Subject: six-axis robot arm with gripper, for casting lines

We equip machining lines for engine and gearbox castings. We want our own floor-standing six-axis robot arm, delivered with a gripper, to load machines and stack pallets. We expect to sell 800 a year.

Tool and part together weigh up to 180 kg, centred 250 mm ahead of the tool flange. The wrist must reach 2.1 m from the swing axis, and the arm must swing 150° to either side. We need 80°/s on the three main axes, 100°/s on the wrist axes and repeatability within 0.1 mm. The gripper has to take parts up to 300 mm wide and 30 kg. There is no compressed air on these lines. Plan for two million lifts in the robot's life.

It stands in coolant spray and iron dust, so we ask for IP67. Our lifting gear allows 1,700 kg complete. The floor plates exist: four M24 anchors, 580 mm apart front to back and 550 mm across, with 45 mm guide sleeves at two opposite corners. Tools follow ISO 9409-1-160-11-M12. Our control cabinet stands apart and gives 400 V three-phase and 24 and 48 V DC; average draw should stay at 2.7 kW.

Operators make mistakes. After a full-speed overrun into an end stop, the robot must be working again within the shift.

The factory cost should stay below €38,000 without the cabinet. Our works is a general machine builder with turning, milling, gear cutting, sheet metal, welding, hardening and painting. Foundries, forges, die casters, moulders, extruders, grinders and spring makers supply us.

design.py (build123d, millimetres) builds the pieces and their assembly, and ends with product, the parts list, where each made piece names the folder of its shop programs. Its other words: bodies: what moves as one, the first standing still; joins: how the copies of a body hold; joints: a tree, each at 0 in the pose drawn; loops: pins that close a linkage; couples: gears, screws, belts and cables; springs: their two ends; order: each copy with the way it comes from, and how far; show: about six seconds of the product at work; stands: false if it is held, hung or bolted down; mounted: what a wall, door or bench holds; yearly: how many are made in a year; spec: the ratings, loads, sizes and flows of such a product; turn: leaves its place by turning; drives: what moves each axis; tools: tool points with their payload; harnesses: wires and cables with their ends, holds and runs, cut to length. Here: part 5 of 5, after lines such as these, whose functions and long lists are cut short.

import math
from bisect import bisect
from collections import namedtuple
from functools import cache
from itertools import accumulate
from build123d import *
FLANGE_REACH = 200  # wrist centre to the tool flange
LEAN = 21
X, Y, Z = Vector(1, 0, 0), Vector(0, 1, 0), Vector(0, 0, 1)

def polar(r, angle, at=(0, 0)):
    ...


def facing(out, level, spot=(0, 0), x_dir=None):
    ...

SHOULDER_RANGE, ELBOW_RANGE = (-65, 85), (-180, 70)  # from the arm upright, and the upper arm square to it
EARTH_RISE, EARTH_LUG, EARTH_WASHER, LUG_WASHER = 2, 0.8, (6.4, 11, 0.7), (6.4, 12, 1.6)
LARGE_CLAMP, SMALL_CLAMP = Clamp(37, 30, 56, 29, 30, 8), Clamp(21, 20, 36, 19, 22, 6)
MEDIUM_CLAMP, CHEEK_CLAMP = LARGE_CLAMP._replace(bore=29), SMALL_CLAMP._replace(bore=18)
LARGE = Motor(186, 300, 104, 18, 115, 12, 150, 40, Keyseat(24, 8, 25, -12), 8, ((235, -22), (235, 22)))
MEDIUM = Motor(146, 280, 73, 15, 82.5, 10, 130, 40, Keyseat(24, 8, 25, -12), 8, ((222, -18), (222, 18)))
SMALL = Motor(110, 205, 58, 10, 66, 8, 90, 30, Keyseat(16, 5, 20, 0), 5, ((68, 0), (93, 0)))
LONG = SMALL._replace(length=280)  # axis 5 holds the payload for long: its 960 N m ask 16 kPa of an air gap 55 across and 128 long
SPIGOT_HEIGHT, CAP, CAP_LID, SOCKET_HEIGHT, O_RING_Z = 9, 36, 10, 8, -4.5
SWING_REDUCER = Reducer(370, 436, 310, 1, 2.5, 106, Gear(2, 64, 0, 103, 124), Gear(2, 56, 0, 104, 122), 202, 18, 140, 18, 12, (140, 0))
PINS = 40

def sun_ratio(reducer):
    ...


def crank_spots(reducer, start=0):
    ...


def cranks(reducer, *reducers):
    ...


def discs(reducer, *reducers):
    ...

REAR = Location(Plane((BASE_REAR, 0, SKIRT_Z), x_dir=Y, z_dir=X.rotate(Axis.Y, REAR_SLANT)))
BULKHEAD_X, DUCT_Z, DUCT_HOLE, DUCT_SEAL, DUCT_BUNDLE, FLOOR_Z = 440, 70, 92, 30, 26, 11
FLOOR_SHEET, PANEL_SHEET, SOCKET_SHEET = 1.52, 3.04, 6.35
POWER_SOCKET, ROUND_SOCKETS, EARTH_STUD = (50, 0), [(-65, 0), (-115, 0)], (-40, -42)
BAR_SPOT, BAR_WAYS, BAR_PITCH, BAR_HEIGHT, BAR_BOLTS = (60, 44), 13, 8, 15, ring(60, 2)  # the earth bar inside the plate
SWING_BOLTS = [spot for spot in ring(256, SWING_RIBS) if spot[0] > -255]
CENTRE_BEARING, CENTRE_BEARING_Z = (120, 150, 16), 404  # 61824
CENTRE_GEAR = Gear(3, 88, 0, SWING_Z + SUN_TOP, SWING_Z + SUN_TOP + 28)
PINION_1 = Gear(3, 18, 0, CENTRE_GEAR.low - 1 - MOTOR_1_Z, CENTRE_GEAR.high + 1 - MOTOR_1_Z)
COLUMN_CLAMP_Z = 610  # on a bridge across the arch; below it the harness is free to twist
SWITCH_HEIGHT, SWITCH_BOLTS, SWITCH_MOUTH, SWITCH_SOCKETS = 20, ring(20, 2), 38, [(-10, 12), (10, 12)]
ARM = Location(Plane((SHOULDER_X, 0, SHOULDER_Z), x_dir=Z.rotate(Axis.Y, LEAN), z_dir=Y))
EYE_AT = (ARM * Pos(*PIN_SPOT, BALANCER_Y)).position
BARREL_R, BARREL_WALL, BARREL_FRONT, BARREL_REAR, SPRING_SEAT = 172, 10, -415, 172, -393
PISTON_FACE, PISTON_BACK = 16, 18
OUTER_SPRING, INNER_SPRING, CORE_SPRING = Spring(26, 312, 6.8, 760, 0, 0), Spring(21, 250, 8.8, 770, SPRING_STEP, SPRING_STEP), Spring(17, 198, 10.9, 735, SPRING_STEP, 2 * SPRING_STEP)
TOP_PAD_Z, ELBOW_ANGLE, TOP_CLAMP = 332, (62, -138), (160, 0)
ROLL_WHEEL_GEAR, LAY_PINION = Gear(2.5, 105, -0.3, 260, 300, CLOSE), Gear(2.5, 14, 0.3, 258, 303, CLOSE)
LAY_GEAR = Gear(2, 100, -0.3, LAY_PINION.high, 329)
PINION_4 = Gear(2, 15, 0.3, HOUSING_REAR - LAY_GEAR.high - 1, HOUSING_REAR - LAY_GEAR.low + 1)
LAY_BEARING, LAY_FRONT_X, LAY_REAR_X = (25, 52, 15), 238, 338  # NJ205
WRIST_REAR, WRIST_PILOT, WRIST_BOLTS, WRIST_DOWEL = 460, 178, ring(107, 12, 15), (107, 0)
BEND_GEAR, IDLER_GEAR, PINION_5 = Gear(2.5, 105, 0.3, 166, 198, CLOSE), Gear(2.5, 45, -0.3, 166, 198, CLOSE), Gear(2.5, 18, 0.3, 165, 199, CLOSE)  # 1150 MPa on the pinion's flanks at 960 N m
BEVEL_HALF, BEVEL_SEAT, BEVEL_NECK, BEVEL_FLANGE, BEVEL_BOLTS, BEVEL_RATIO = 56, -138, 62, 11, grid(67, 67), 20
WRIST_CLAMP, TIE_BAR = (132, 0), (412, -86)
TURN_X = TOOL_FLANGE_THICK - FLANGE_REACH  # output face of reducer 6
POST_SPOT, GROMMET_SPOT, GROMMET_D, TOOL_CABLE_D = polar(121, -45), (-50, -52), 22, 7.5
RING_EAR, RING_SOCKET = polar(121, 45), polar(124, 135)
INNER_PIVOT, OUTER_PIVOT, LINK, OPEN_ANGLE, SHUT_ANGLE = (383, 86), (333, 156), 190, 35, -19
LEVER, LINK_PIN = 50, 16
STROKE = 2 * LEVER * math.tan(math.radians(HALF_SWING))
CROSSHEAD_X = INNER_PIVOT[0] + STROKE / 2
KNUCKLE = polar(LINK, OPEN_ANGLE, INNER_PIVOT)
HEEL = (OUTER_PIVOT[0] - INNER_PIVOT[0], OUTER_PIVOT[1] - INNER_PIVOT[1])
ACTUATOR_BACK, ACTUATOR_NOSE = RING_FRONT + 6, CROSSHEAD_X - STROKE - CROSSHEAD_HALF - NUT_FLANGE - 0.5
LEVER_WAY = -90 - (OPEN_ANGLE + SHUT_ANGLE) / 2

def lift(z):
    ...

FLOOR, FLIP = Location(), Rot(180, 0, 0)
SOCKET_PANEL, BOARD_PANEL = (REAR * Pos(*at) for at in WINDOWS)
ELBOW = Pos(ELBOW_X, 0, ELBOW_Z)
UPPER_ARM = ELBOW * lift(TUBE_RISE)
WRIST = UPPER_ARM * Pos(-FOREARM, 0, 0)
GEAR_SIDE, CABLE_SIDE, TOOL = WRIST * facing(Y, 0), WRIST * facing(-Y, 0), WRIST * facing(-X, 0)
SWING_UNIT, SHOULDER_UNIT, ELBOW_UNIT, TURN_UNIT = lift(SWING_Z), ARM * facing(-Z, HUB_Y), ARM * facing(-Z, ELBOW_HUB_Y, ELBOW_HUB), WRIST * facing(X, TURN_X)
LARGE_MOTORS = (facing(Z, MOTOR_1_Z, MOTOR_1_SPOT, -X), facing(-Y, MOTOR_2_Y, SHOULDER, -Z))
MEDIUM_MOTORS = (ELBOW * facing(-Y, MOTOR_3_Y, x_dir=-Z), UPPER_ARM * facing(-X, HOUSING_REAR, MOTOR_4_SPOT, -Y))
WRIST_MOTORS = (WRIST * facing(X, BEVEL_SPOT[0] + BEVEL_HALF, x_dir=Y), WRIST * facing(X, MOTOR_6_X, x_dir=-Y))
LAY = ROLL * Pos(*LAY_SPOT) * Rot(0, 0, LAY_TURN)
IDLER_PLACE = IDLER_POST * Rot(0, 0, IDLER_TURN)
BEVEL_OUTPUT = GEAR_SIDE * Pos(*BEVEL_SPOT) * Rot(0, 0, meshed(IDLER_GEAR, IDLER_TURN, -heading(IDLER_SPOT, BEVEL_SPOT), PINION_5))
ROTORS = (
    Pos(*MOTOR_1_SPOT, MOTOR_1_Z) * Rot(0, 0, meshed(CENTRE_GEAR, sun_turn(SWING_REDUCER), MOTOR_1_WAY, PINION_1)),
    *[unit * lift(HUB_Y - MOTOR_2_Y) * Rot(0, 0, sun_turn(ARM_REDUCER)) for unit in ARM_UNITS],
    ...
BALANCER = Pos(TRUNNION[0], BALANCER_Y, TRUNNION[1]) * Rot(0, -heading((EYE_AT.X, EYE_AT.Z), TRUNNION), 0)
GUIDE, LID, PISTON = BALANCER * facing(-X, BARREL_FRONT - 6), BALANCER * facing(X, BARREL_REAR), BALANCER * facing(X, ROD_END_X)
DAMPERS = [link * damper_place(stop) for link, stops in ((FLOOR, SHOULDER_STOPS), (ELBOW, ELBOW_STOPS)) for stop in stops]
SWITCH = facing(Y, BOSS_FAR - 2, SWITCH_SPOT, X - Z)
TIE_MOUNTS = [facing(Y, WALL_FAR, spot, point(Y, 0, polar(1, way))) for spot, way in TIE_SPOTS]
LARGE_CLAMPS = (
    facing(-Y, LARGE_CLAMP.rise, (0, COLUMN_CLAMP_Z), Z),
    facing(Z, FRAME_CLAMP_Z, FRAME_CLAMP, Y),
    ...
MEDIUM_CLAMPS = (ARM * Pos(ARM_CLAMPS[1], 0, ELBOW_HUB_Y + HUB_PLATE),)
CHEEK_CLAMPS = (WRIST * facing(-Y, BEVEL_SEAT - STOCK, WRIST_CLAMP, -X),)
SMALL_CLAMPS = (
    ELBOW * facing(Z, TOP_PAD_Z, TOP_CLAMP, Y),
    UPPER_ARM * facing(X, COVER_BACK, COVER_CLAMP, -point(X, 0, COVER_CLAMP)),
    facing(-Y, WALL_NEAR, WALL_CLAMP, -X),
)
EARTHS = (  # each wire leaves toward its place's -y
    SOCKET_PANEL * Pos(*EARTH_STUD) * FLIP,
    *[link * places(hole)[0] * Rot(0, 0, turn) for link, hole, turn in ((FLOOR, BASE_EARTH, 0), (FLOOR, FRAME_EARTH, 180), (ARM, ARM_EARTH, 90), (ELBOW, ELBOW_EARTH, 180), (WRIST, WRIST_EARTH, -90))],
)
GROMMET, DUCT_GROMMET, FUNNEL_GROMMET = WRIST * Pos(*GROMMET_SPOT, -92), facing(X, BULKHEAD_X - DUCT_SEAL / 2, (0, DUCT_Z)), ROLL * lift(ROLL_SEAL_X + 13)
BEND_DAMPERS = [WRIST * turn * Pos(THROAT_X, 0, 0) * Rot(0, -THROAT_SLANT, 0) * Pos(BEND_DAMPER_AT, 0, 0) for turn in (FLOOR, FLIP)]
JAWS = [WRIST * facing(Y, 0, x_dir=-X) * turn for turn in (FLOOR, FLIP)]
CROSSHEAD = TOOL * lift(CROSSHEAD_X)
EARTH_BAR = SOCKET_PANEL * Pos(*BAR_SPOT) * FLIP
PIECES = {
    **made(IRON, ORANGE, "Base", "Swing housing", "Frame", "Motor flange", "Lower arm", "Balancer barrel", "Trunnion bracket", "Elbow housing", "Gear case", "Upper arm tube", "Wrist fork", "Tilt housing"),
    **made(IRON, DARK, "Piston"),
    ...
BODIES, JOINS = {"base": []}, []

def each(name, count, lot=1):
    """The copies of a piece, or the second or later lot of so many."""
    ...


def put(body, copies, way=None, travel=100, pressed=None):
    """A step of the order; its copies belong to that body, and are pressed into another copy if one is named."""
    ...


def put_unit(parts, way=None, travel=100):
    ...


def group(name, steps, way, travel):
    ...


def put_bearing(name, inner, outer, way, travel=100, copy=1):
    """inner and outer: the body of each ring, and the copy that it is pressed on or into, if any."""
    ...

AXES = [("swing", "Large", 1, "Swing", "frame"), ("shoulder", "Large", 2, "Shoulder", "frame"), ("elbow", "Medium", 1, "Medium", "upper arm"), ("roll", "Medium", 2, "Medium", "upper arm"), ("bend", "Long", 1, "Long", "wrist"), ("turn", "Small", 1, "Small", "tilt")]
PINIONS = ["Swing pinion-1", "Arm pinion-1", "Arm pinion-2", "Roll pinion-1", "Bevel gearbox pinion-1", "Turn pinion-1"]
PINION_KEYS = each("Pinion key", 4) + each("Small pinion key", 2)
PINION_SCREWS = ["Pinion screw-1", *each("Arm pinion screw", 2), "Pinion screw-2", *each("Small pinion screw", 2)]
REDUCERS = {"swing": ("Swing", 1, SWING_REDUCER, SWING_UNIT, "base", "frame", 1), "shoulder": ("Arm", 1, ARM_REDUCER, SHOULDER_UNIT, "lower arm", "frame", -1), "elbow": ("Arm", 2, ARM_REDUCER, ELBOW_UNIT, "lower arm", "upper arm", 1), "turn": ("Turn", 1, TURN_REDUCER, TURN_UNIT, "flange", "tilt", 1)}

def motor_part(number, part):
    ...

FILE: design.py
def put_motor(number, way, travel):
    joint, size, copy, _, body = AXES[number - 1]
    rotor, pinion, key = f"{joint} rotor", PINIONS[number - 1], PINION_KEYS[number - 1]
    fixed = [motor_part(number, part) for part in ("housing", "cap", "seal", "stator", "brake", "resolver")] + each(f"{size} motor bearing", 2, copy)
    flange, lot = ("Large", "Medium", "Small")[(number - 1) // 2], 2 - number % 2  # each two motors share a flange, with its O-ring and screws
    steps = [put_unit({body: fixed, rotor: [motor_part(number, "rotor")]}), put(body, f"{flange} motor O-ring-{lot}", -way, 40)]
    steps += group(f"pinion {number}", [put(rotor, pinion), put(rotor, key, Plane(ROTORS[number - 1]).x_dir, 30, pinion)], -way, 60)
    steps.append(put(rotor, PINION_SCREWS[number - 1], -way, 180))
    return [*group(f"motor {number}", steps, way, travel), put(body, each(f"{flange} motor screw", 4, lot), way, 340)]


def put_reducer(joint, way, travel):
    name, copy, _, place, carrier, case, _ = REDUCERS[joint]
    parts = {carrier: [f"{name} reducer carrier-{copy}"], case: [f"{name} reducer case-{copy}", f"{name} reducer seal-{copy}", *each(f"{name} reducer bearing", 2, copy)]}
    parts |= {f"{joint} {part} {k + 1}": [each(f"{name} reducer {part}", count, copy)[k]] for part, count in (("crank", 3), ("disc", 2)) for k in range(count)}
    parts |= {"centre gear": ["Swing reducer sun-1"]} if joint == "swing" else {}
    return group(f"{joint} reducer", [put_unit(parts), put(case, f"{name} reducer O-ring-{copy}", Plane(place).z_dir, 70)], way, travel)


def put_earth(body, copy):
    return [put(body, f"{part}-{copy}", Plane(EARTHS[copy - 1]).z_dir) for part in ("Earth washer", "Lug washer", "Earth stud")]


def put_damper(body, copy):
    damper, way = ["Crush damper-1", "Damper-1", *each("Elbow damper", 2)][copy - 1], Plane(DAMPERS[copy - 1]).z_dir
    return [put(body, damper, way, 40), put(body, each("Damper screw", 2, copy), way, 120)]


def put_eccentric(copy, way):
    return [put("upper arm", f"Lay eccentric-{copy}", way), put("upper arm", each("Eccentric screw", 2, copy), way)]


def put_clamp(body, size, copy, way):
    return [put(body, f"{size} clamp-{copy}", way), put(body, each(f"{size} clamp screw", 2, copy), way)]


def put_link(kind, copy, way):
    link, lot = f"{kind} link-{copy}", copy + 4 * (kind == "Outer")
    body = f"{kind.lower()} links {(copy + 1) // 2}"
    return group(f"{kind.lower()} link {copy}", [put(body, link), put(body, each("Link bush", 2, lot), way, 30, link)], way, 60)


SPRINGS = {"Outer spring-1": OUTER_SPRING, "Inner spring-1": INNER_SPRING, "Core spring-1": CORE_SPRING}
BACK, AFT = Plane(REAR).z_dir, Plane(BALANCER).x_dir
ORDER = [
    put("base", "Base-1"),
    put("base", "Drain O-ring-1", Z),
    put("base", "Clocking dowel-1", Z, 40, "Base-1"),
    put("base", "Oil plug-1", Y),
    *group("swing", [
        put("frame", "Swing housing-1"),
        put("frame", "Clocking dowel-8", -Z, 100, "Swing housing-1"),
        *put_reducer("swing", -Z, 160),
        put("frame", each("Swing case screw", 18), -Z),
        *group("sleeve", [put("base", "Cable sleeve-1", pressed="Swing reducer carrier-1"), put("base", "Sleeve O-ring-1", Z, 250)], -Z, 270),
    ], Z, 100),
    put("base", each("Swing carrier screw", 18), -Z, 60),
    put("base", "Duct seal-1", -X, 40, "Base-1"),
    *put_earth("base", 2),
    *group("stop", [put("frame", "Stop pin-1"), put("frame", "Stop sleeve-1", -Z, 60, "Stop pin-1")], -Z, 80),
    put("frame", "Stop pin screw-1", -X),
    put("frame", each("Frame dowel", 2), Z, 40, "Swing housing-1"),
    put("frame", "Frame O-ring-1", Z),
    put("centre gear", "Centre wheel-1", Z, 120),
    put("centre gear", each("Centre wheel screw", 6), Z, 120),
    put_bearing("Centre", ("centre gear", "Centre wheel-1"), ("frame", None), Z),
    *group("frame", [put("frame", "Frame-1"), put("frame", "Sleeve seal-1", -Z, 80, "Frame-1")], Z, 120),
    put("base", "Sleeve cap-1", pressed="Cable sleeve-1") | {"path": [Z * 30, -Y * 400]},
    put("frame", each("Frame washer", 2)) | {"path": [-Z * 50, X * 70, -Y * 600]},
    *[put("frame", washer) | {"path": [-Z * 90, Vector(spot) * 3]} for washer, spot in zip(each("Frame washer", 19)[2:], SWING_BOLTS[2:])],
    put("frame", each("Frame screw", 2)) | {"path": [-Z * 50, X * 70, -Y * 600]},
    *[put("frame", screw, -Z, 128) for screw in each("Frame screw", 19)[2:]],
    *put_clamp("frame", "Large", 1, -Y),
    *put_clamp("frame", "Large", 2, Z),
    *put_earth("frame", 3),
    *put_clamp("frame", "Small", 3, -Y),
    *put_motor(1, Z, 150),
    *put_reducer("shoulder", Y, 100),
    put("frame", each("Arm reducer screw", 24), Y),
    *group("motor flange", [put("frame", "Motor flange-1"), put("frame", "Motor flange O-ring-1", Y, 30)], -Y, 40),
    put("frame", each("Motor flange screw", 24), -Y, 40),
    *put_motor(2, -Y, 180),
    *put_damper("frame", 1),
    *put_damper("frame", 2),
    put("frame", "Position switch-1", Y),
    put("frame", each("Switch screw", 2), Y),
    put("frame", each("Tie mount", 2), Y),
    put("frame", each("Tie mount screw", 2), Y),
    put("frame", "Oil plug-2", Z),
    put("frame", each("Oil plug", 2, 2), Y),
    *group("lower arm", [put("lower arm", "Lower arm-1"), put("lower arm", ["Clocking dowel-2", "Clocking dowel-3"], -Y, 40, "Lower arm-1"), put("lower arm", "Pin sleeve-1", -Y)], Y, 100),
    put("lower arm", each("Shoulder hub screw", 24), Y, 260),
    *group("elbow", [
        put("upper arm", "Elbow housing-1"),
        *put_reducer("elbow", Y, 100),
        put("upper arm", each("Arm reducer screw", 24, 2), Y),
        *put_damper("upper arm", 3),
        *put_damper("upper arm", 4),
        put("upper arm", "Oil plug-5", -Z),
        put("upper arm", "Oil plug-6", -X),
        *put_clamp("upper arm", "Large", 5, Y),
        *group("tube shaft", [put("wrist", "Tube shaft-1"), put("wrist", "Clocking dowel-5", -X, 40, "Tube shaft-1"), put_bearing("Front tube", ("wrist", "Tube shaft-1"), ("upper arm", "Elbow housing-1"), -X)], -X, 460),
        put("upper arm", "Tube seal-1", -X, 60, "Elbow housing-1"),
        put("wrist", "Upper arm tube-1", -X),
        put("wrist", each("Tube screw", 12), -X, 280),
        put("wrist", "Clocking dowel-6", -X, 40, "Upper arm tube-1"),
        put_bearing("Rear tube", ("wrist", "Tube shaft-1"), ("upper arm", "Elbow housing-1"), X),
        put("upper arm", "Gear case O-ring-1", X),
        put("upper arm", "Gear case-1", X),
        put("upper arm", each("Gear case screw", 8), X),
        *put_eccentric(1, X),
        put_bearing("Lay", ("layshaft", "Layshaft-1"), ("upper arm", "Lay eccentric-1"), X),
        put("wrist", "Tube shim-1", X),
        put("wrist", "Roll wheel-1", X),
        put("wrist", "Roll sleeve-1", X),
        put("wrist", each("Roll wheel screw", 12), X, 160),
        *group("layshaft", [
            put("layshaft", "Layshaft-1"),
            put("layshaft", "Lay key-1", Plane(LAY).x_dir, 30, "Layshaft-1"),
            put("layshaft", "Lay wheel-1", X, 60, "Layshaft-1"),
            put_bearing("Lay", ("layshaft", "Layshaft-1"), ("upper arm", "Lay eccentric-2"), X, copy=2),
        ], X, 130),
        put("upper arm", "Lay end cap-1", -X, 20, "Gear case-1"),
        put("upper arm", ["Cover dowel-1", "Clocking dowel-9"], X, 40, "Gear case-1"),
        put("upper arm", "Gear case gasket-1", X),
        *group("gear cover", [put("upper arm", "Gear cover-1"), *put_eccentric(2, -X), put("upper arm", "Roll seal-1", -X, 80, "Gear cover-1")], X, 100),
        put("upper arm", each("Gear cover screw", 12), X, 160),
        put("upper arm", each("Oil plug", 2, 4), X),
    ], -Y, 100),
    put("lower arm", each("Elbow hub screw", 27), Y, 220),
    *put_clamp("lower arm", "Large", 3, Y),
    *put_earth("lower arm", 4),
    *put_clamp("lower arm", "Medium", 1, Y),
    *put_motor(3, -Y, 180),
    *put_motor(4, -X, 130),
    put("upper arm", "Cable angle-1", Z),
    put("upper arm", each("Angle screw", 2), Z),
    *put_clamp("upper arm", "Large", 4, -Y),
    put("upper arm", each("Clamp nut", 2), Y, 20),
    put("upper arm", "Funnel grommet-1", X, 90, "Gear cover-1"),
    *put_clamp("upper arm", "Small", 1, Z),
    *put_earth("upper arm", 5),
    *put_clamp("upper arm", "Small", 2, X),
    *group("wrist", [
        put("wrist", "Wrist fork-1"),
        *[put("wrist", copy, Plane(place).z_dir, 20) for copy, place in zip(each("Bend damper", 2), BEND_DAMPERS)],
        *group("tilt", [
            put("tilt", "Tilt housing-1"),
            put("tilt", "Grommet-1", -Z, 40, "Tilt housing-1"),
            *put_reducer("turn", -X, 60),
            put("tilt", each("Turn reducer screw", 12), -X),
            *put_motor(6, X, 200),
            put("tilt", "Tilt gasket-1", X),
            put("tilt", "Tilt cover-1", X),
            put("tilt", each("Tilt cover screw", 4), X),
            put("tilt", "Oil plug-11", Z),
            put("tilt", "Oil plug-12", -Z),
            *group("tool flange", [put("flange", "Tool flange-1"), put("flange", "Clocking dowel-4", X, 40, "Tool flange-1")], -X, 100),
            put("flange", each("Tool flange screw", 12), -X),
        ], -X, 330),
        put("tilt", "Clocking dowel-7", Y, 100, "Tilt housing-1"),
        put("tilt", "Axle O-ring-1", Y),
        put("tilt", "Axle O-ring-2", -Y),
        put("wrist", "Cable side seal-1", -Y, 80, "Wrist fork-1"),
        put("wrist", "Bend seal-1", Y, 80, "Wrist fork-1"),
        # Both bearings of axis 5 are pressed on to their axles on the bench.
        *group("bend wheel", [put("tilt", "Bend wheel-1"), put_bearing("Gear side", ("tilt", "Bend wheel-1"), ("wrist", "Wrist fork-1"), -Y)], Y, 100),
        put("tilt", each("Bend wheel screw", 10), Y, 120),
        *group("cable axle", [put("tilt", "Cable axle-1"), put("tilt", "Bend shim-1", Y), put_bearing("Cable side", ("tilt", "Cable axle-1"), ("wrist", "Wrist fork-1"), Y)], -Y, 100),
        put("tilt", each("Cable axle screw", 8), -Y),
        # The hypoid pinion comes loose with its gearbox, and goes in on motor 5.
        *group("bevel gearbox", [put_unit({"wrist": ["Bevel gearbox case-1"], "bevel wheel": ["Bevel gearbox wheel-1"]}), put("wrist", "Bevel gearbox O-ring-1", Y, 30)], -Y, 330),
        put("wrist", each("Bevel gearbox screw", 4), -Y),
        *put_motor(5, X, 180),
        *group("bend pinion", [put("bevel wheel", "Bend pinion-1"), put("bevel wheel", "Bend key-1", Plane(BEVEL_OUTPUT).x_dir, 30, "Bend pinion-1")], Y, 110),
        *group("idler", [put("idler", "Idler-1"), put_bearing("Idler", ("wrist", None), ("idler", "Idler-1"), Y), put("wrist", "Idler pin-1", Y), put("wrist", "Idler washer-1", -Y)], Y, 80),
        put("wrist", each("Idler screw", 5), Y),
        put("wrist", "Bend gasket-1", Y),
        put("wrist", "Bend cover-1", Y),
        put("wrist", each("Bend cover screw", 12), Y),
        put("wrist", "Oil plug-9", Y),
        put("wrist", "Oil plug-10", Z),
        *put_clamp("wrist", "Cheek", 1, -Y),
        *put_earth("wrist", 6),
    ], -X, 150),
    *[put("wrist", washer) | {"path": [X * 8, Vector(0, *spot)]} for washer, spot in zip(each("Wrist washer", 12), WRIST_BOLTS)],
    *[put("wrist", screw, X, 45) for screw in each("Wrist screw", 12)],
    *group("balancer", [
        put("barrel", "Balancer barrel-1"),
        *group("guide", [
            put("barrel", "Rod guide-1"),
            put("barrel", "Guide bush-1", AFT, 60, "Rod guide-1"),
            put("barrel", "Guide bush-2", -AFT, 70, "Rod guide-1"),
            put("barrel", "Rod wiper-1", -AFT, 20, "Rod guide-1"),
            put("barrel", "Guide O-ring-1", AFT, 200),
        ], -AFT, 220),
        put("barrel", each("Guide screw", 6), -AFT),
        put("barrel", list(SPRINGS), AFT, 600),  # a press holds the piston down on them, through the lid's hole, until the lid is screwed on; they go in at their fitted length
        *group("rod", [put("rod", "Balancer rod-1"), put("rod", "Piston-1", AFT), put("rod", each("Piston screw", 4), AFT)], AFT, 700),
        put("rod", "Eye stud-1", -AFT),
        *group("eye", [put("rod", "Rod eye-1"), put_bearing("Eye", ("lower arm", None), ("rod", "Rod eye-1"), Y), put("rod", "Eye circlip-1", Y)], -AFT, 60),
        put("barrel", "Lid O-ring-1", AFT),
        put("barrel", "Balancer lid-1", AFT),
        put("barrel", each("Lid screw", 8), AFT),  # from here on jacking screws in the lid hold the piston and set the eye
        *[put_bearing("Trunnion", ("barrel", "Balancer barrel-1"), ("frame", None), way, copy=copy) for copy, way in ((1, -Y), (2, Y))],
    ], AFT, 600),
    *[step for copy, way in ((1, -Y), (2, Y)) for step in (
        put("frame", f"Trunnion bracket-{copy}", way),
        put("frame", f"Bracket dowel-{copy}", way, 60, "Frame-1"),
        put("frame", each("Bracket screw", 4, copy), way),
    )],
    put("lower arm", "Eye pin-1", Y, 200),
    put("lower arm", "Eye pin screw-1", Y, 220),
    *group("balancer cap", [put("barrel", "Balancer cap-1"), put("barrel", "Cap O-ring-1", -AFT, 20), put("barrel", "Balancer vent-1", AFT, 20)], AFT, 60),
    put("barrel", each("Cap screw", 4), AFT),
    put("flange", "Tool dowel-1", -X, 60, "Tool flange-1"),
    put_unit({"flange": ["Slip ring rotor-1"], "tilt": ["Slip ring stator-1"]}, -X),
    put("tilt", "Torque post-1", -Z),
    put("tilt", "Torque post screw-1", -X, 120),
    put("flange", "Gripper adapter-1", -X),
    put("flange", each("Adapter screw", 6), -X),
    put("flange", ["Bridge dowel-1", "Clocking dowel-10"], -X, 40, "Gripper adapter-1"),
    put("flange", "Gripper bridge-1", -X),
    put("flange", each("Bridge screw", 4), -X),
    put_unit({"flange": ["Actuator case-1"], "spindle": ["Actuator spindle-1"], "crosshead": ["Actuator nut-1"]}, -X),
    put("flange", each("Actuator screw", 4), -X),
    *group("crosshead", [put("crosshead", "Crosshead-1"), put("crosshead", each("Cam follower", 2), Y), put("crosshead", each("Cam follower", 2, 2), -Y)], -X, 100),
    put("crosshead", each("Nut screw", 4), -X),
    *[step for copy in (2, 4) for step in put_link("Inner", copy, -Y)],
    put("flange", "Side plate-2", -Y),
    put("flange", each("Side plate screw", 2, 2), -Y),
    *group("palm", [put("flange", "Palm-1"), put("flange", "Palm bush-1", X, 30, "Palm-1")], -X, 40),
    put("flange", each("Palm screw", 2, 2), -Y),
    put("flange", each("Body pin", 4), -Y, 120),
    *[step for copy in (2, 4) for step in put_link("Outer", copy, Y)],
    put("flange", each("Link spacer", 4), Y),
    *[step for copy in (1, 2) for step in (
        put(f"finger {copy}", each("Finger pin", 2, copy), -Y),
        *group(f"finger {copy}", [put(f"finger {copy}", f"Finger-{copy}"), put(f"finger {copy}", f"Finger pad-{copy}", Z * (2 * copy - 3), 20)], Y, 100),
    )],
    *[step for kind in ("Inner", "Outer") for copy in (1, 3) for step in put_link(kind, copy, Y)],
    put("flange", "Side plate-1", Y),
    put("flange", each("Side plate screw", 2) + each("Palm screw", 2), Y),
    *[put_unit({"flange": each(name, 4), "finger 1": each(name, 2, 3), "finger 2": each(name, 2, 4)}, Y, 30) for name in ("Pin washer", "Pin screw")],
    put("base", each("Panel gasket", 2), BACK),
    *group("connector plate", [
        put("base", "Connector plate-1"),
        put("base", ["Power socket-1", *each("Signal socket", 2)], BACK),
        put("base", each("Socket screw", 12), BACK),
        *put_earth("base", 1),
        put("base", "Earth bar-1", -BACK),
        put("base", each("Earth bar screw", 2), -BACK),
    ], BACK, 60),
    *group("rear cover", [
        put("base", "Rear cover-1"),
        put("base", each("Button boot", 7), BACK),
        put("base", "Button guard-1", BACK),
        put("base", each("Guard screw", 2), BACK),
        put("base", each("Board spacer", 14), -BACK),
        put("base", ["Measurement board-1", "Brake release board-1"], -BACK),
        put("base", each("Board screw", 14), -BACK),
    ], BACK, 60),
    put("base", each("Connector plate screw", 8) + each("Rear cover screw", 8), BACK),
    put("wrist", "Cable gasket-1", -Y),
    put("wrist", "Cable cover-1", -Y),
    put("wrist", each("Cable cover screw", 10), -Y),
    put("wrist", "Hatch gasket-1", Y),
    put("wrist", "Wrist hatch-1", Y),
    put("wrist", each("Hatch screw", 6), Y),
    put("base", "Bottom plate-1", -Z, 20),
    put("base", each("Bottom plate screw", 10), -Z, 20),
]
JOINS += [["Bend pinion-1", "Bevel gearbox wheel-1", "press"], ["Eye circlip-1", "Rod eye-1", "snap"], *[[pad, "Wrist fork-1", "glue"] for pad in each("Bend damper", 2)], ["Finger pad-1", "Finger-1", "glue"], ["Finger pad-2", "Finger-2", "glue"], *[[boot, "Rear cover-1", "snap"] for boot in each("Button boot", 7)]]

# ---------------------------------------------------------------- joints and drives


def hinge(name, on, moves, place, **more):
    return {"name": name, "type": "hinge", "on": on, "moves": moves, "at": place.position, "axis": Plane(place).z_dir, **more}


def unit_couple(follows, drive, ratio, *between):
    return {"follows": follows, "drive": drive, "ratio": ratio, "between": between, "unit": True}


def gear_couple(follows, drive, ratio, *between):
    return {"follows": follows, "drive": drive, "ratio": ratio, "between": between}


JOINTS = [
    hinge("swing", "base", "frame", SWING_UNIT, range=[-170, 170]),  # to spare the cables, the controller ends swing at 150 and roll at 170
    hinge("shoulder", "frame", "lower arm", SHOULDER_UNIT, range=[end + LEAN for end in SHOULDER_RANGE]),
    hinge("elbow", "lower arm", "upper arm", ELBOW_UNIT, range=[end - LEAN for end in ELBOW_RANGE]),
    hinge("roll", "upper arm", "wrist", UPPER_ARM * facing(-X, 0), range=[-300, 300]),
    hinge("bend", "wrist", "tilt", CABLE_SIDE, range=[-120, 120]),
    hinge("turn", "tilt", "flange", TOOL * lift(-TURN_X), range=[-360, 360]),
    *[hinge(f"{joint} rotor", body, f"{joint} rotor", place) for (joint, *_, body), place in zip(AXES, ROTORS)],
    hinge("centre gear", "frame", "centre gear", lift(CENTRE_BEARING_Z)),
    hinge("layshaft", "upper arm", "layshaft", LAY * facing(-Z, LAY_FRONT_X)),
    hinge("idler", "wrist", "idler", IDLER_PLACE * facing(-Z, IDLER_GEAR.low)),
    hinge("bevel wheel", "wrist", "bevel wheel", BEVEL_OUTPUT * FLIP),
    hinge("barrel", "frame", "barrel", BALANCER * facing(Y, 0)),
    {"name": "rod", "type": "slide", "on": "barrel", "moves": "rod", "at": GUIDE.position, "axis": -AFT},
    {"name": "grip", "type": "slide", "on": "flange", "moves": "crosshead", "at": CROSSHEAD.position, "axis": X, "range": [0, round(STROKE, 1)]},
    hinge("spindle", "flange", "spindle", TOOL * lift(ACTUATOR_NOSE)),
    *[joint for k, jaw in enumerate(JAWS, 1) for joint in (
        hinge(f"inner links {k}", "flange", f"inner links {k}", jaw * Pos(*INNER_PIVOT)),
        hinge(f"outer links {k}", "flange", f"outer links {k}", jaw * Pos(*OUTER_PIVOT)),
        hinge(f"finger {k}", f"inner links {k}", f"finger {k}", jaw * Pos(*KNUCKLE)),
    )],
]
COUPLES = [
    unit_couple("centre gear", "swing", -sun_ratio(SWING_REDUCER), "Swing reducer sun-1", "Swing reducer carrier-1"),
    gear_couple("swing rotor", "centre gear", -CENTRE_GEAR.teeth / PINION_1.teeth, "Swing pinion-1", "Centre wheel-1"),
    gear_couple("layshaft", "roll", -ROLL_WHEEL_GEAR.teeth / LAY_PINION.teeth, "Layshaft-1", "Roll wheel-1"),
    gear_couple("roll rotor", "layshaft", -LAY_GEAR.teeth / PINION_4.teeth, "Roll pinion-1", "Lay wheel-1"),
    gear_couple("idler", "bend", -BEND_GEAR.teeth / IDLER_GEAR.teeth, "Idler-1", "Bend wheel-1"),
    gear_couple("bevel wheel", "idler", -IDLER_GEAR.teeth / PINION_5.teeth, "Bend pinion-1", "Idler-1"),
    unit_couple("bend rotor", "bevel wheel", BEVEL_RATIO, "Bevel gearbox pinion-1", "Bevel gearbox wheel-1"),
    unit_couple("spindle", "grip", 360 / 5, "Actuator spindle-1", "Actuator nut-1"),
]
for joint, (name, copy, reducer, place, carrier, case, sense) in REDUCERS.items():
    crank_copies, disc_copies = each(f"{name} reducer crank", 3, copy), each(f"{name} reducer disc", 2, copy)
    for k, at in enumerate(cranks(reducer, place), 1):
        JOINTS.append(hinge(f"{joint} crank {k}", carrier, f"{joint} crank {k}", at * lift(85 * reducer.size)))
        COUPLES.append(unit_couple(f"{joint} crank {k}", f"{joint} disc 1", -1, crank_copies[k - 1], disc_copies[0]))
    for k, at in enumerate(discs(reducer, place), 1):
        JOINTS.append(hinge(f"{joint} disc {k}", f"{joint} crank 1", f"{joint} disc {k}", at * Pos(*crank_spots(reducer, 180 * (k - 1))[0])))
        COUPLES.append(unit_couple(f"{joint} disc {k}", joint, -sense * PINS, disc_copies[k - 1], f"{name} reducer case-{copy}"))
    if joint != "swing":
        COUPLES.append(gear_couple(f"{joint} rotor", f"{joint} crank 1", -sun_ratio(reducer) / PINS, PINIONS[[axis[0] for axis in AXES].index(joint)], crank_copies[0]))

LOOPS = [
    {"between": ["rod", "lower arm"], "at": EYE_AT, "axis": Y},
    *[loop for k, jaw in enumerate(JAWS, 1) for loop in (
        {"between": [f"inner links {k}", "crosshead"], "type": "slot", "at": (jaw * Pos(CROSSHEAD_X, INNER_PIVOT[1] - LEVER)).position, "axis": Y, "along": Plane(jaw * Rot(0, 0, OPEN_ANGLE + LEVER_WAY)).x_dir},
        {"between": [f"outer links {k}", f"finger {k}"], "at": (jaw * Pos(*KNUCKLE) * Pos(*HEEL)).position, "axis": Y},
    )],
]
# Motor torque x ratio x 0.85 for a cycloidal or hypoid stage, or the reducer's own rating if that is less.
# At these speeds the motors run at 2930, 3290, 3290, 1420, 2330 and 3830 rpm, where their windings raise 313, 351, 350, 151, 282 and 278 of the 400 V.
RATINGS = [(3136, 7840, 100), (4900, 12250, 90), (4100, 9800, 90), (1000, 2400, 170), (960, 2200, 120), (590, 1400, 190)]  # N m rated and peak, degrees a second
LOAD_CENTRE = 250  # of the rated load, ahead of the tool flange


# ---------------------------------------------------------------- wiring

# All supplies come from the controller's cabinet through the three sockets in the base; its stop button drops the drives and BRAKE_IN.
#   400 V three-phase, one inverter for each motor: 17, 17, 12.5, 12.5, 5 and 5 A, on the power socket and the servo cables; the inverters limit current and heat.
#   BRAKE_IN, 24 V 3.6 A, through two monitored contactors: power socket, brake release board, its 5 A fuse, one diode for each motor, and a pair in its servo cable.
#   HAND_IN, 24 V 1.5 A, always on: power socket, brake release board, its 2 A fuse, the enable button and one button for each brake.
#   SMB_24V, 0.3 A, and the serial link: first signal socket, measurement board with its 0.5 A fuse, one cable of three screened pairs for each resolver.
#   TOOL_48V, 5 A, and CAN on a screened pair: second signal socket, gripper cable, slip ring, and the driver inside the gripper's actuator.
#   SAFE_24V, 0.1 A: second signal socket, and one cable for each channel of the position switch of axis 2.
#   PE: the power socket's leading contact, the earth bar, and from there one conductor for each motor and each link.
# The jackets of the servo and gripper cables end at the column clamp, where their screens are joined to PE; the other ends are clamped to the plugs' shells.
# Below it only loose fine-stranded cores and torsion cables up to 5 across twist with axis 1, in a loose hose inside the earthed sleeve and base.
MOTOR_AMPS, BRAKE_AMPS = (17, 17, 12.5, 12.5, 5, 5), (0.75, 0.75, 0.6, 0.6, 0.45, 0.45)
TOOL_CORES = [("TOOL_48V", "brown", 5), ("TOOL_0V", "blue", 5), ("CAN_H", "white", 0.05), ("CAN_L", "black", 0.05), ("SCREEN", "grey", 0)]
SERVO_CABLES, BRAKE_SECTION = ((4, 11.2), (2.5, 10), (0.75, 7.5)), 0.34  # mm2, and across the jacket
PHASE_PINS, BRAKE_PINS = (1, 2, 6, 3), (4, 5)  # M23, 5 + PE: U, V, W and the leading earth contact; the brake's plus and minus
TOOL_PINS, SWITCH_PINS = (1, 3, 2, 4, 5), (1, 4, 3)  # M12: brown on 1, white on 2, blue on 3, black on 4


def resolver_nets(n):
    """Three pairs, and the screen."""
    return ["EXC_A" if n <= 3 else "EXC_B", "GND", f"SIN{n}", f"SIN{n}_R", f"COS{n}", f"COS{n}_R", "GND"]


def plug(on, by, place, **more):
    return {"on": on, "by": by, "at": place.position, "out": Plane(place).z_dir, **more}


def bulkhead(socket, by, spot, depth, **more):
    return plug("Connector plate-1", by, SOCKET_PANEL * facing(-Z, SOCKET_SHEET - depth, spot), drawn=socket, fitted_in_place=True, keyed="coded inserts", **more)


def motor_plugs(number):
    motor, place = (LARGE, LARGE, MEDIUM, MEDIUM, LONG, SMALL)[number - 1], (LARGE_MOTORS + MEDIUM_MOTORS + WRIST_MOTORS)[number - 1]
    kinds, fitting = ("Mini-Fit 2x3", "Micro-Fit 2x4") if motor in (LONG, SMALL) else ("M23 6", "M17 8"), {1: {"exit": -Z}, 4: {"exit": X - Z}, 5: {"after": "Wrist screw-12"}, 6: {"after": "Wrist screw-12"}}
    return {f"{name} {number}": plug(motor_part(number, "housing"), by, place * facing(X, motor.side / 2 + SOCKET_HEIGHT, (y, z)), keyed="numbered", **fitting.get(number, {})) for name, by, (z, y) in zip(("motor", "resolver"), kinds, motor.sockets)}


def cable(kind, d, start, end, cores, first_pin=1, end_pins=range(1, 9)):
    return {"kind": kind, "d": d, "from": start, "to": end, "cores": [[net, str(k), str(pin), colour, amps] for k, ((net, colour, amps), pin) in enumerate(zip(cores, end_pins), first_pin)]}


def motor_cores(n):
    """Net, colour, amps, section, and the terminal in the base."""
    amps, brake, section = MOTOR_AMPS[n - 1], BRAKE_AMPS[n - 1], SERVO_CABLES[(n - 1) // 2][0]
    return [
        *[(f"{phase}{n}", colour, amps, section, f"power.{pin}") for pin, (phase, colour) in enumerate(zip("UVW", ("brown", "black", "grey")), 3 * n - 2)],
        ("PE", "green-yellow", 0, section, f"earth bar.{n}"),
        *[(net, colour, brake, BRAKE_SECTION, f"brake {n}.{pin}") for pin, net, colour in ((1, f"BRAKE{n}", "red"), (2, "BRAKE_0V", "white"))],
    ]


def motor_cables(n):
    section, d = SERVO_CABLES[(n - 1) // 2]
    cores = [(net, f"{colour} {size} mm2", amps) for net, colour, amps, size, _ in motor_cores(n)]
    windings = zip(resolver_nets(n), ("white", "brown", "green", "yellow", "grey", "pink", "black"), (0.02, 0.02, 0.001, 0.001, 0.001, 0.001, 0))
    return [
        cable(f"4x{section}+2x{BRAKE_SECTION} screened PTFE torsion robot cable for 180 degrees a metre", d, "jackets", f"motor {n}", cores, 6 * n - 5, PHASE_PINS + BRAKE_PINS),
        cable("6x0.14 screened twisted-pair torsion robot cable for 360 degrees a metre", 5, f"measure {n}", f"resolver {n}", windings),
    ]


def on(place, *spots):
    return [(place * Pos(*spot)).position for spot in spots]


def tied(*via):
    return {"via": list(via), "cover": "ties"}


def ducted(*via):
    return {"via": list(via), "cover": "conduit 31"}  # M40


NUMBERS = range(1, len(AXES) + 1)
# Each link has its own earth wire, in mm2 at least as thick as its motors' phases; the tilting housing's is in the cable of motor 6, which sits on bare metal.
EARTH_ENDS = {"plate earth": 4, "base earth": 4, "frame earth": 4, "arm earth": 2.5, "elbow earth": 2.5, "wrist earth": 1.5}
LOOSE_CORES = [core for n in NUMBERS for core in motor_cores(n)] + [(*core, 1, f"signal.{pin}") for pin, core in enumerate(TOOL_CORES[:2], 1)]
ENDS = {
    "power": bulkhead("Power socket-1", "heavy-duty 24", POWER_SOCKET, 20, amps=40, mm2=6),
    "earth bar": plug("Earth bar-1", "ferrule", EARTH_BAR * lift(BAR_HEIGHT), row=Plane(EARTH_BAR).x_dir, pitch=BAR_PITCH),
    "jackets": {"by": "strip", "body": "frame", "at": (0, 0, COLUMN_CLAMP_Z - 40), "along": Z},
    "signal": bulkhead("Signal socket-2", "M23 12", ROUND_SOCKETS[1], 16),
    **{name: plug(f"Earth stud-{k}", "ring M6", place * facing(-Y, 0, (0, EARTH_WASHER[2])), row=Plane(place).z_dir, **({"after": "@wrist"} if name == "wrist earth" else {})) for k, (name, place) in enumerate(zip(EARTH_ENDS, EARTHS), 1)},
    "brake supply": {"board": "Brake release board-1", "ref": "J7", "keyed": "labelled"},
    **{f"{name} {n}": {"board": board, "ref": f"J{n}", "keyed": "numbered, and cut to length"} for name, board in (("brake", "Brake release board-1"), ("measure", "Measurement board-1")) for n in NUMBERS},
    **{name: end for n in NUMBERS for name, end in motor_plugs(n).items()},
    **{f"switch {k}": plug("Position switch-1", "M12 4", SWITCH * facing(X, SWITCH_MOUTH, at), keyed="either channel may take either plug") for k, at in enumerate(SWITCH_SOCKETS, 1)},
    "tool": plug("Slip ring stator-1", "M12 power 5", TOOL * facing(-Z, FLANGE_REACH + 4, RING_SOCKET), fitted_in_place=True, after="Torque post screw-1"),
}
HOLDS = {
    **{name: {"by": f"{size} clamp-{k}", "at": (place * lift(clamp.rise)).position, "along": Plane(place).x_dir} for size, clamp, clamps, names in (
        ("Large", LARGE_CLAMP, LARGE_CLAMPS, ("column", "frame", "shoulder", "upper arm", "flank")),
        ("Medium", MEDIUM_CLAMP, MEDIUM_CLAMPS, ("elbow",)),
        ("Small", SMALL_CLAMP, SMALL_CLAMPS, ("top", "funnel", "wall")),
        ("Cheek", CHEEK_CLAMP, CHEEK_CLAMPS, ("cheek",)),
    ) for k, (name, place) in enumerate(zip(names, clamps), 1)},
    "fork": {"tie": "Wrist fork-1", "at": on(WRIST, (TIE_BAR[0], TIE_BAR[1] + 16, 0))[0], "along": -X, "after": "Wrist fork-1"},
    **{name: {"tie": f"Tie mount-{k}", "at": (place * lift(12)).position, "along": Plane(place).x_dir} for k, (name, place) in enumerate(zip(("saddle", "rib"), TIE_MOUNTS), 1)},
    "grommet": {"by": "Grommet-1", "at": (GROMMET * lift(10)).position, "along": -Z},
    "duct": {"by": "Duct seal-1", "at": (BULKHEAD_X, 0, DUCT_Z), "along": -X},
    "tube": {"by": "Funnel grommet-1", "at": (FUNNEL_GROMMET * lift(5)).position, "along": -X},
    "box": {"at": (480, 0, 70), "along": -X},
    "sockets": {"at": (630, -125, 105), "along": -X},
    "brakes": {"at": (640, 165, 70), "along": -X},
    "resolvers": {"at": (630, 180, 125), "along": -X},
    "arch": {"at": (0, 0, COLUMN_CLAMP_Z + 35), "along": Z},
    "groove": {"at": on(ELBOW, (*ELBOW_ANGLE, 330))[0], "along": -Z},
    "under": {"at": on(ELBOW, (115, -200, 50))[0], "along": -Z},
}
CHEEK_LOOP = on(WRIST, (20, -165, 75), (-100, -170, 50), (-120, -175, -20), (-50, -170, -20))  # follows axis 5
RUNS = [
    *[tied(end, length, "box") for end, length in (("sockets", 210), ("brakes", 240), ("resolvers", 250), ("signal", 440))],
    *[[end, length, "sockets"] for end, length in (("power", 126), ("earth bar", 160), ("plate earth", 220))],
    ["duct", 180, (370, -8, 60), (330, -30, 34), "base earth"],
    ["arch", 150, (18, 8, 685), (55, 22, 672), "frame earth"],
    ["shoulder", 170, *on(ARM, (112, 22, 240), (108, 68, 232)), "arm earth"],
    ["top", 150, *on(ELBOW, (156, 50, 348), (122, 58, 338)), "elbow earth"],
    ["cheek", 150, *on(WRIST, (88, -160, -18), (92, -152, -62)), "wrist earth"],
    ["brake supply", 160, "brakes"],
    *[[f"brake {n}", length, "brakes"] for n, length in zip(NUMBERS, (130, 120, 120, 130, 150, 170))],
    *[[f"measure {n}", length, "resolvers"] for n, length in zip(NUMBERS, (150, 135, 130, 135, 145, 165))],
    ["box", 40, "duct"],
    {"via": ["duct", 910, (110, 0, 60), (25, 0, 80), (0, 0, 140), "jackets"], "cover": "sleeve"},  # twists with axis 1, 350 degrees a metre at the controller's limit of 150
    ["jackets", 40, "column", 35, "arch"],
    tied("arch", 395, (-16, -12, 688), (-55, -40, 704), (-100, -50, 680), (-115, -50, 610), (-135, -52, 540), "wall"),
    *[["wall", 340, (-265, -110, 505), (-205, -165, 535), end] for end in ("motor 1", "resolver 1")],
    *[["wall", 400, (-262, -120, 515), (-320, -260, 540), end] for end in ("motor 2", "resolver 2")],
    ["arch", 145, (-4, 25, 688), (-18, 60, 715), "rib", 110, (-24, 62, 800), "saddle"],
    *[["saddle", 200, f"switch {k}"] for k in (1, 2)],
    tied("arch", 410, (-12, 14, 686), (-45, 46, 702), (-76, 76, 678), (-104, 90, 600), (-128, 110, 520), "frame"),
    ducted("frame", 895, (-150, 350, 490), (-270, 480, 600), (-410, 420, 740), (-420, 290, 740), "shoulder"),  # follows axis 2
    tied("shoulder", 970, *on(ARM, (540, 0, 285)), "elbow"),
    {"via": ["elbow", 860, *on(ELBOW, (5, 330, 30), (-50, 440, 70), (-190, 450, 90), (-265, 310, 110), (-215, 185, 140)), "flank"], "cover": "braid"},  # follows axis 3

    ducted("flank", 620, *on(ELBOW, (-95, 155, 330), (-73, 120, 450), (-20, 60, 495), (35, -30, 490), (62, -120, 440)), "upper arm"),
    tied("upper arm", 42, "groove", 315, *on(ELBOW, (75, -140, 200), (100, -160, 110)), "under"),
    *[["under", length, *on(ELBOW, (125, -235, -100), (70, -250, -205)), end] for end, length in (("motor 3", 420), ("resolver 3", 400))],
    *[["under", length, *on(ELBOW, (112, -270, -20), (95, -330, 70)), end] for end, length in (("motor 4", 370), ("resolver 4", 400))],
    tied("groove", 420, *on(ELBOW, (105, -135, 285), (145, -135, 360), (150, -95, 435)), "top", 480, *on(ELBOW, (200, 110, 345), (290, 150, 350), (410, 140, 365)), "funnel"),
    ["funnel", 160, "tube", 960, *on(UPPER_ARM, (0, 0, 0), (-210, -20, 0), (-295, -67, 0), (-380, -68, 0)), "fork"],  # twists with axis 4
    *[["fork", 420, *on(WRIST, (355, -78, -40), (345, -30, -98), (350, 45, -95), (365, 100, -60), (385, 118, -22)), end] for end in ("motor 5", "resolver 5")],
    {"via": ["fork", 340, *on(WRIST, (350, -110, 0), (300, -166, 0)), "cheek"], "cover": "spiral"},
    *[["cheek", 605, *CHEEK_LOOP, end] for end in ("motor 6", "resolver 6")],
    ["cheek", 740, *CHEEK_LOOP, *on(WRIST, (0, -120, -22), (-15, -66, -45)), "grommet", 150, *on(WRIST, (-85, -70, -120)), "tool"],
]
HARNESSES = [
    {
        "name": "Arm",
        "after": "Small clamp-2",
        "ends": ENDS,
        "holds": HOLDS,
        "runs": RUNS,
        "wires": [
            ["PE", "power.PE", "earth bar.7", "6 mm2 green-yellow flex"],
            *[["PE", f"earth bar.{way}", f"{end}.1", f"{section} mm2 green-yellow flex"] for way, (end, section) in enumerate(EARTH_ENDS.items(), 8)],
            *[[net, terminal, f"jackets.{k}", f"{section} mm2 {colour} PTFE flex 600 V", amps] for k, (net, colour, amps, section, terminal) in enumerate(LOOSE_CORES, 1)],
        ],
        "cables": [
            *[lead for n in NUMBERS for lead in motor_cables(n)],
            cable("3x0.75 cable", 5.8, "power", "brake supply", [("BRAKE_IN", "brown", 3.6), ("HAND_IN", "black", 1.5), ("BRAKE_0V", "blue", 3.6)], 19),
            cable("4x1 screened twisted-pair torsion robot cable for 180 degrees a metre", TOOL_CABLE_D, "jackets", "tool", TOOL_CORES, 37, TOOL_PINS),
            cable("2x0.25 screened twisted-pair torsion robot cable for 360 degrees a metre", 4.7, "signal", "jackets", TOOL_CORES[2:], 3, range(39, 42)),
            *[cable("3x0.25 screened torsion robot cable for 360 degrees a metre", 4.7, "signal", f"switch {k}", [("SAFE_24V", "brown", 0.05), (f"ZONE{k}", "black", 0.02), ("SAFE_0V", "blue", 0.05)], 3 + 3 * k, SWITCH_PINS) for k in (1, 2)],
        ],
    },
    {
        "name": "Serial link",
        "after": "@connector plate",
        "ends": {"link": bulkhead("Signal socket-1", "M23 12", ROUND_SOCKETS[0], 16), "board": {"board": "Measurement board-1", "ref": "J7", "keyed": "labelled"}},
        "runs": [["link", 520, (690, -190, 160), (690, 30, 160), "board"]],
        "cables": [cable("4x0.25 screened twisted-pair cable", 5.3, "link", "board", [("SMB_24V", "brown", 0.3), ("GND", "white", 0.3), ("LINK_A", "green", 0.05), ("LINK_B", "yellow", 0.05), ("GND", "black", 0)])],
    },
    {
        "name": "Gripper",
        "after": "Gripper bridge-1",
        "ends": {"ring": plug("Slip ring rotor-1", "lead", TOOL * Pos(-28, 0, FLANGE_REACH + 4)), "actuator": plug("Actuator case-1", "Nano-Fit 2x2", TOOL * facing(-Z, ACTUATOR_BACK, (20, 0)))},
        "runs": [["ring", 190, *on(TOOL, *[(*polar(36, way), FLANGE_REACH + 10) for way in (120, 60, 0, -60, -120)]), "actuator"]],  # plugged in with the actuator 90 clear of its bore
        "wires": [[net, f"ring.{k}", f"actuator.{k}", f"AWG20 {colour} silicone", amps] for k, (net, colour, amps) in enumerate(TOOL_CORES[:4], 1)],
    },
]
product = {
    "name": "Six-axis industrial robot, 180 kg, with linkage gripper",
    "yearly": 800,
    "pieces": PIECES,
    "bodies": BODIES,
    "joins": JOINS,
    "joints": JOINTS,
    "couples": COUPLES,
    "loops": LOOPS,
    "springs": [{"copy": copy, "from": ["barrel", (BALANCER * Pos(SPRING_SEAT - spring.foot, 0, 0)).position], "to": ["rod", (PISTON * lift(PISTON_FACE - spring.head)).position]} for copy, spring in SPRINGS.items()],
    "drives": [
        *[{"joint": axis[0], "by": [motor_part(k, "stator"), motor_part(k, "rotor")], "rated": rated, "peak": peak, "speed": speed, "brake": True} for k, (axis, (rated, peak, speed)) in enumerate(zip(AXES, RATINGS), 1)],
        {"joint": "grip", "by": ["Actuator case-1", "Actuator spindle-1"], "rated": 6000, "peak": 8000, "speed": 25, "brake": True},
    ],
    "tools": [{"on": "Tool flange-1", "at": (TOOL * lift(FLANGE_REACH + LOAD_CENTRE)).position, "payload_kg": 180}],  # the arm's rating, for any tool with its part
    "harnesses": HARNESSES,
    "order": ORDER,
    "stands": False,
    "mounted": ["Base-1"],
    "show": [
        {"move": {"swing": -40, "shoulder": 55, "elbow": -35, "bend": 70}, "seconds": 1.4},
        {"move": {"grip": 32}, "seconds": 1.3},
        {"move": {"swing": 20, "shoulder": 10, "elbow": -25, "roll": 90, "bend": 40, "turn": 90}, "seconds": 1.3},
        {"move": {"swing": 75, "shoulder": 45, "elbow": -20, "roll": 0, "bend": -25, "turn": 180}, "seconds": 1.3},
        {"move": {"grip": 0}, "seconds": 1.3},
        {"move": {"swing": 0, "shoulder": 0, "elbow": 0, "bend": 0, "turn": 0}, "seconds": 1.4},
    ],
    "spec": {"grams": 1310000 + 25000, "volts": 400, "watts": 2700, "ip": 67, "mates": [["Tool flange-1", "PCD 160"]]},
}
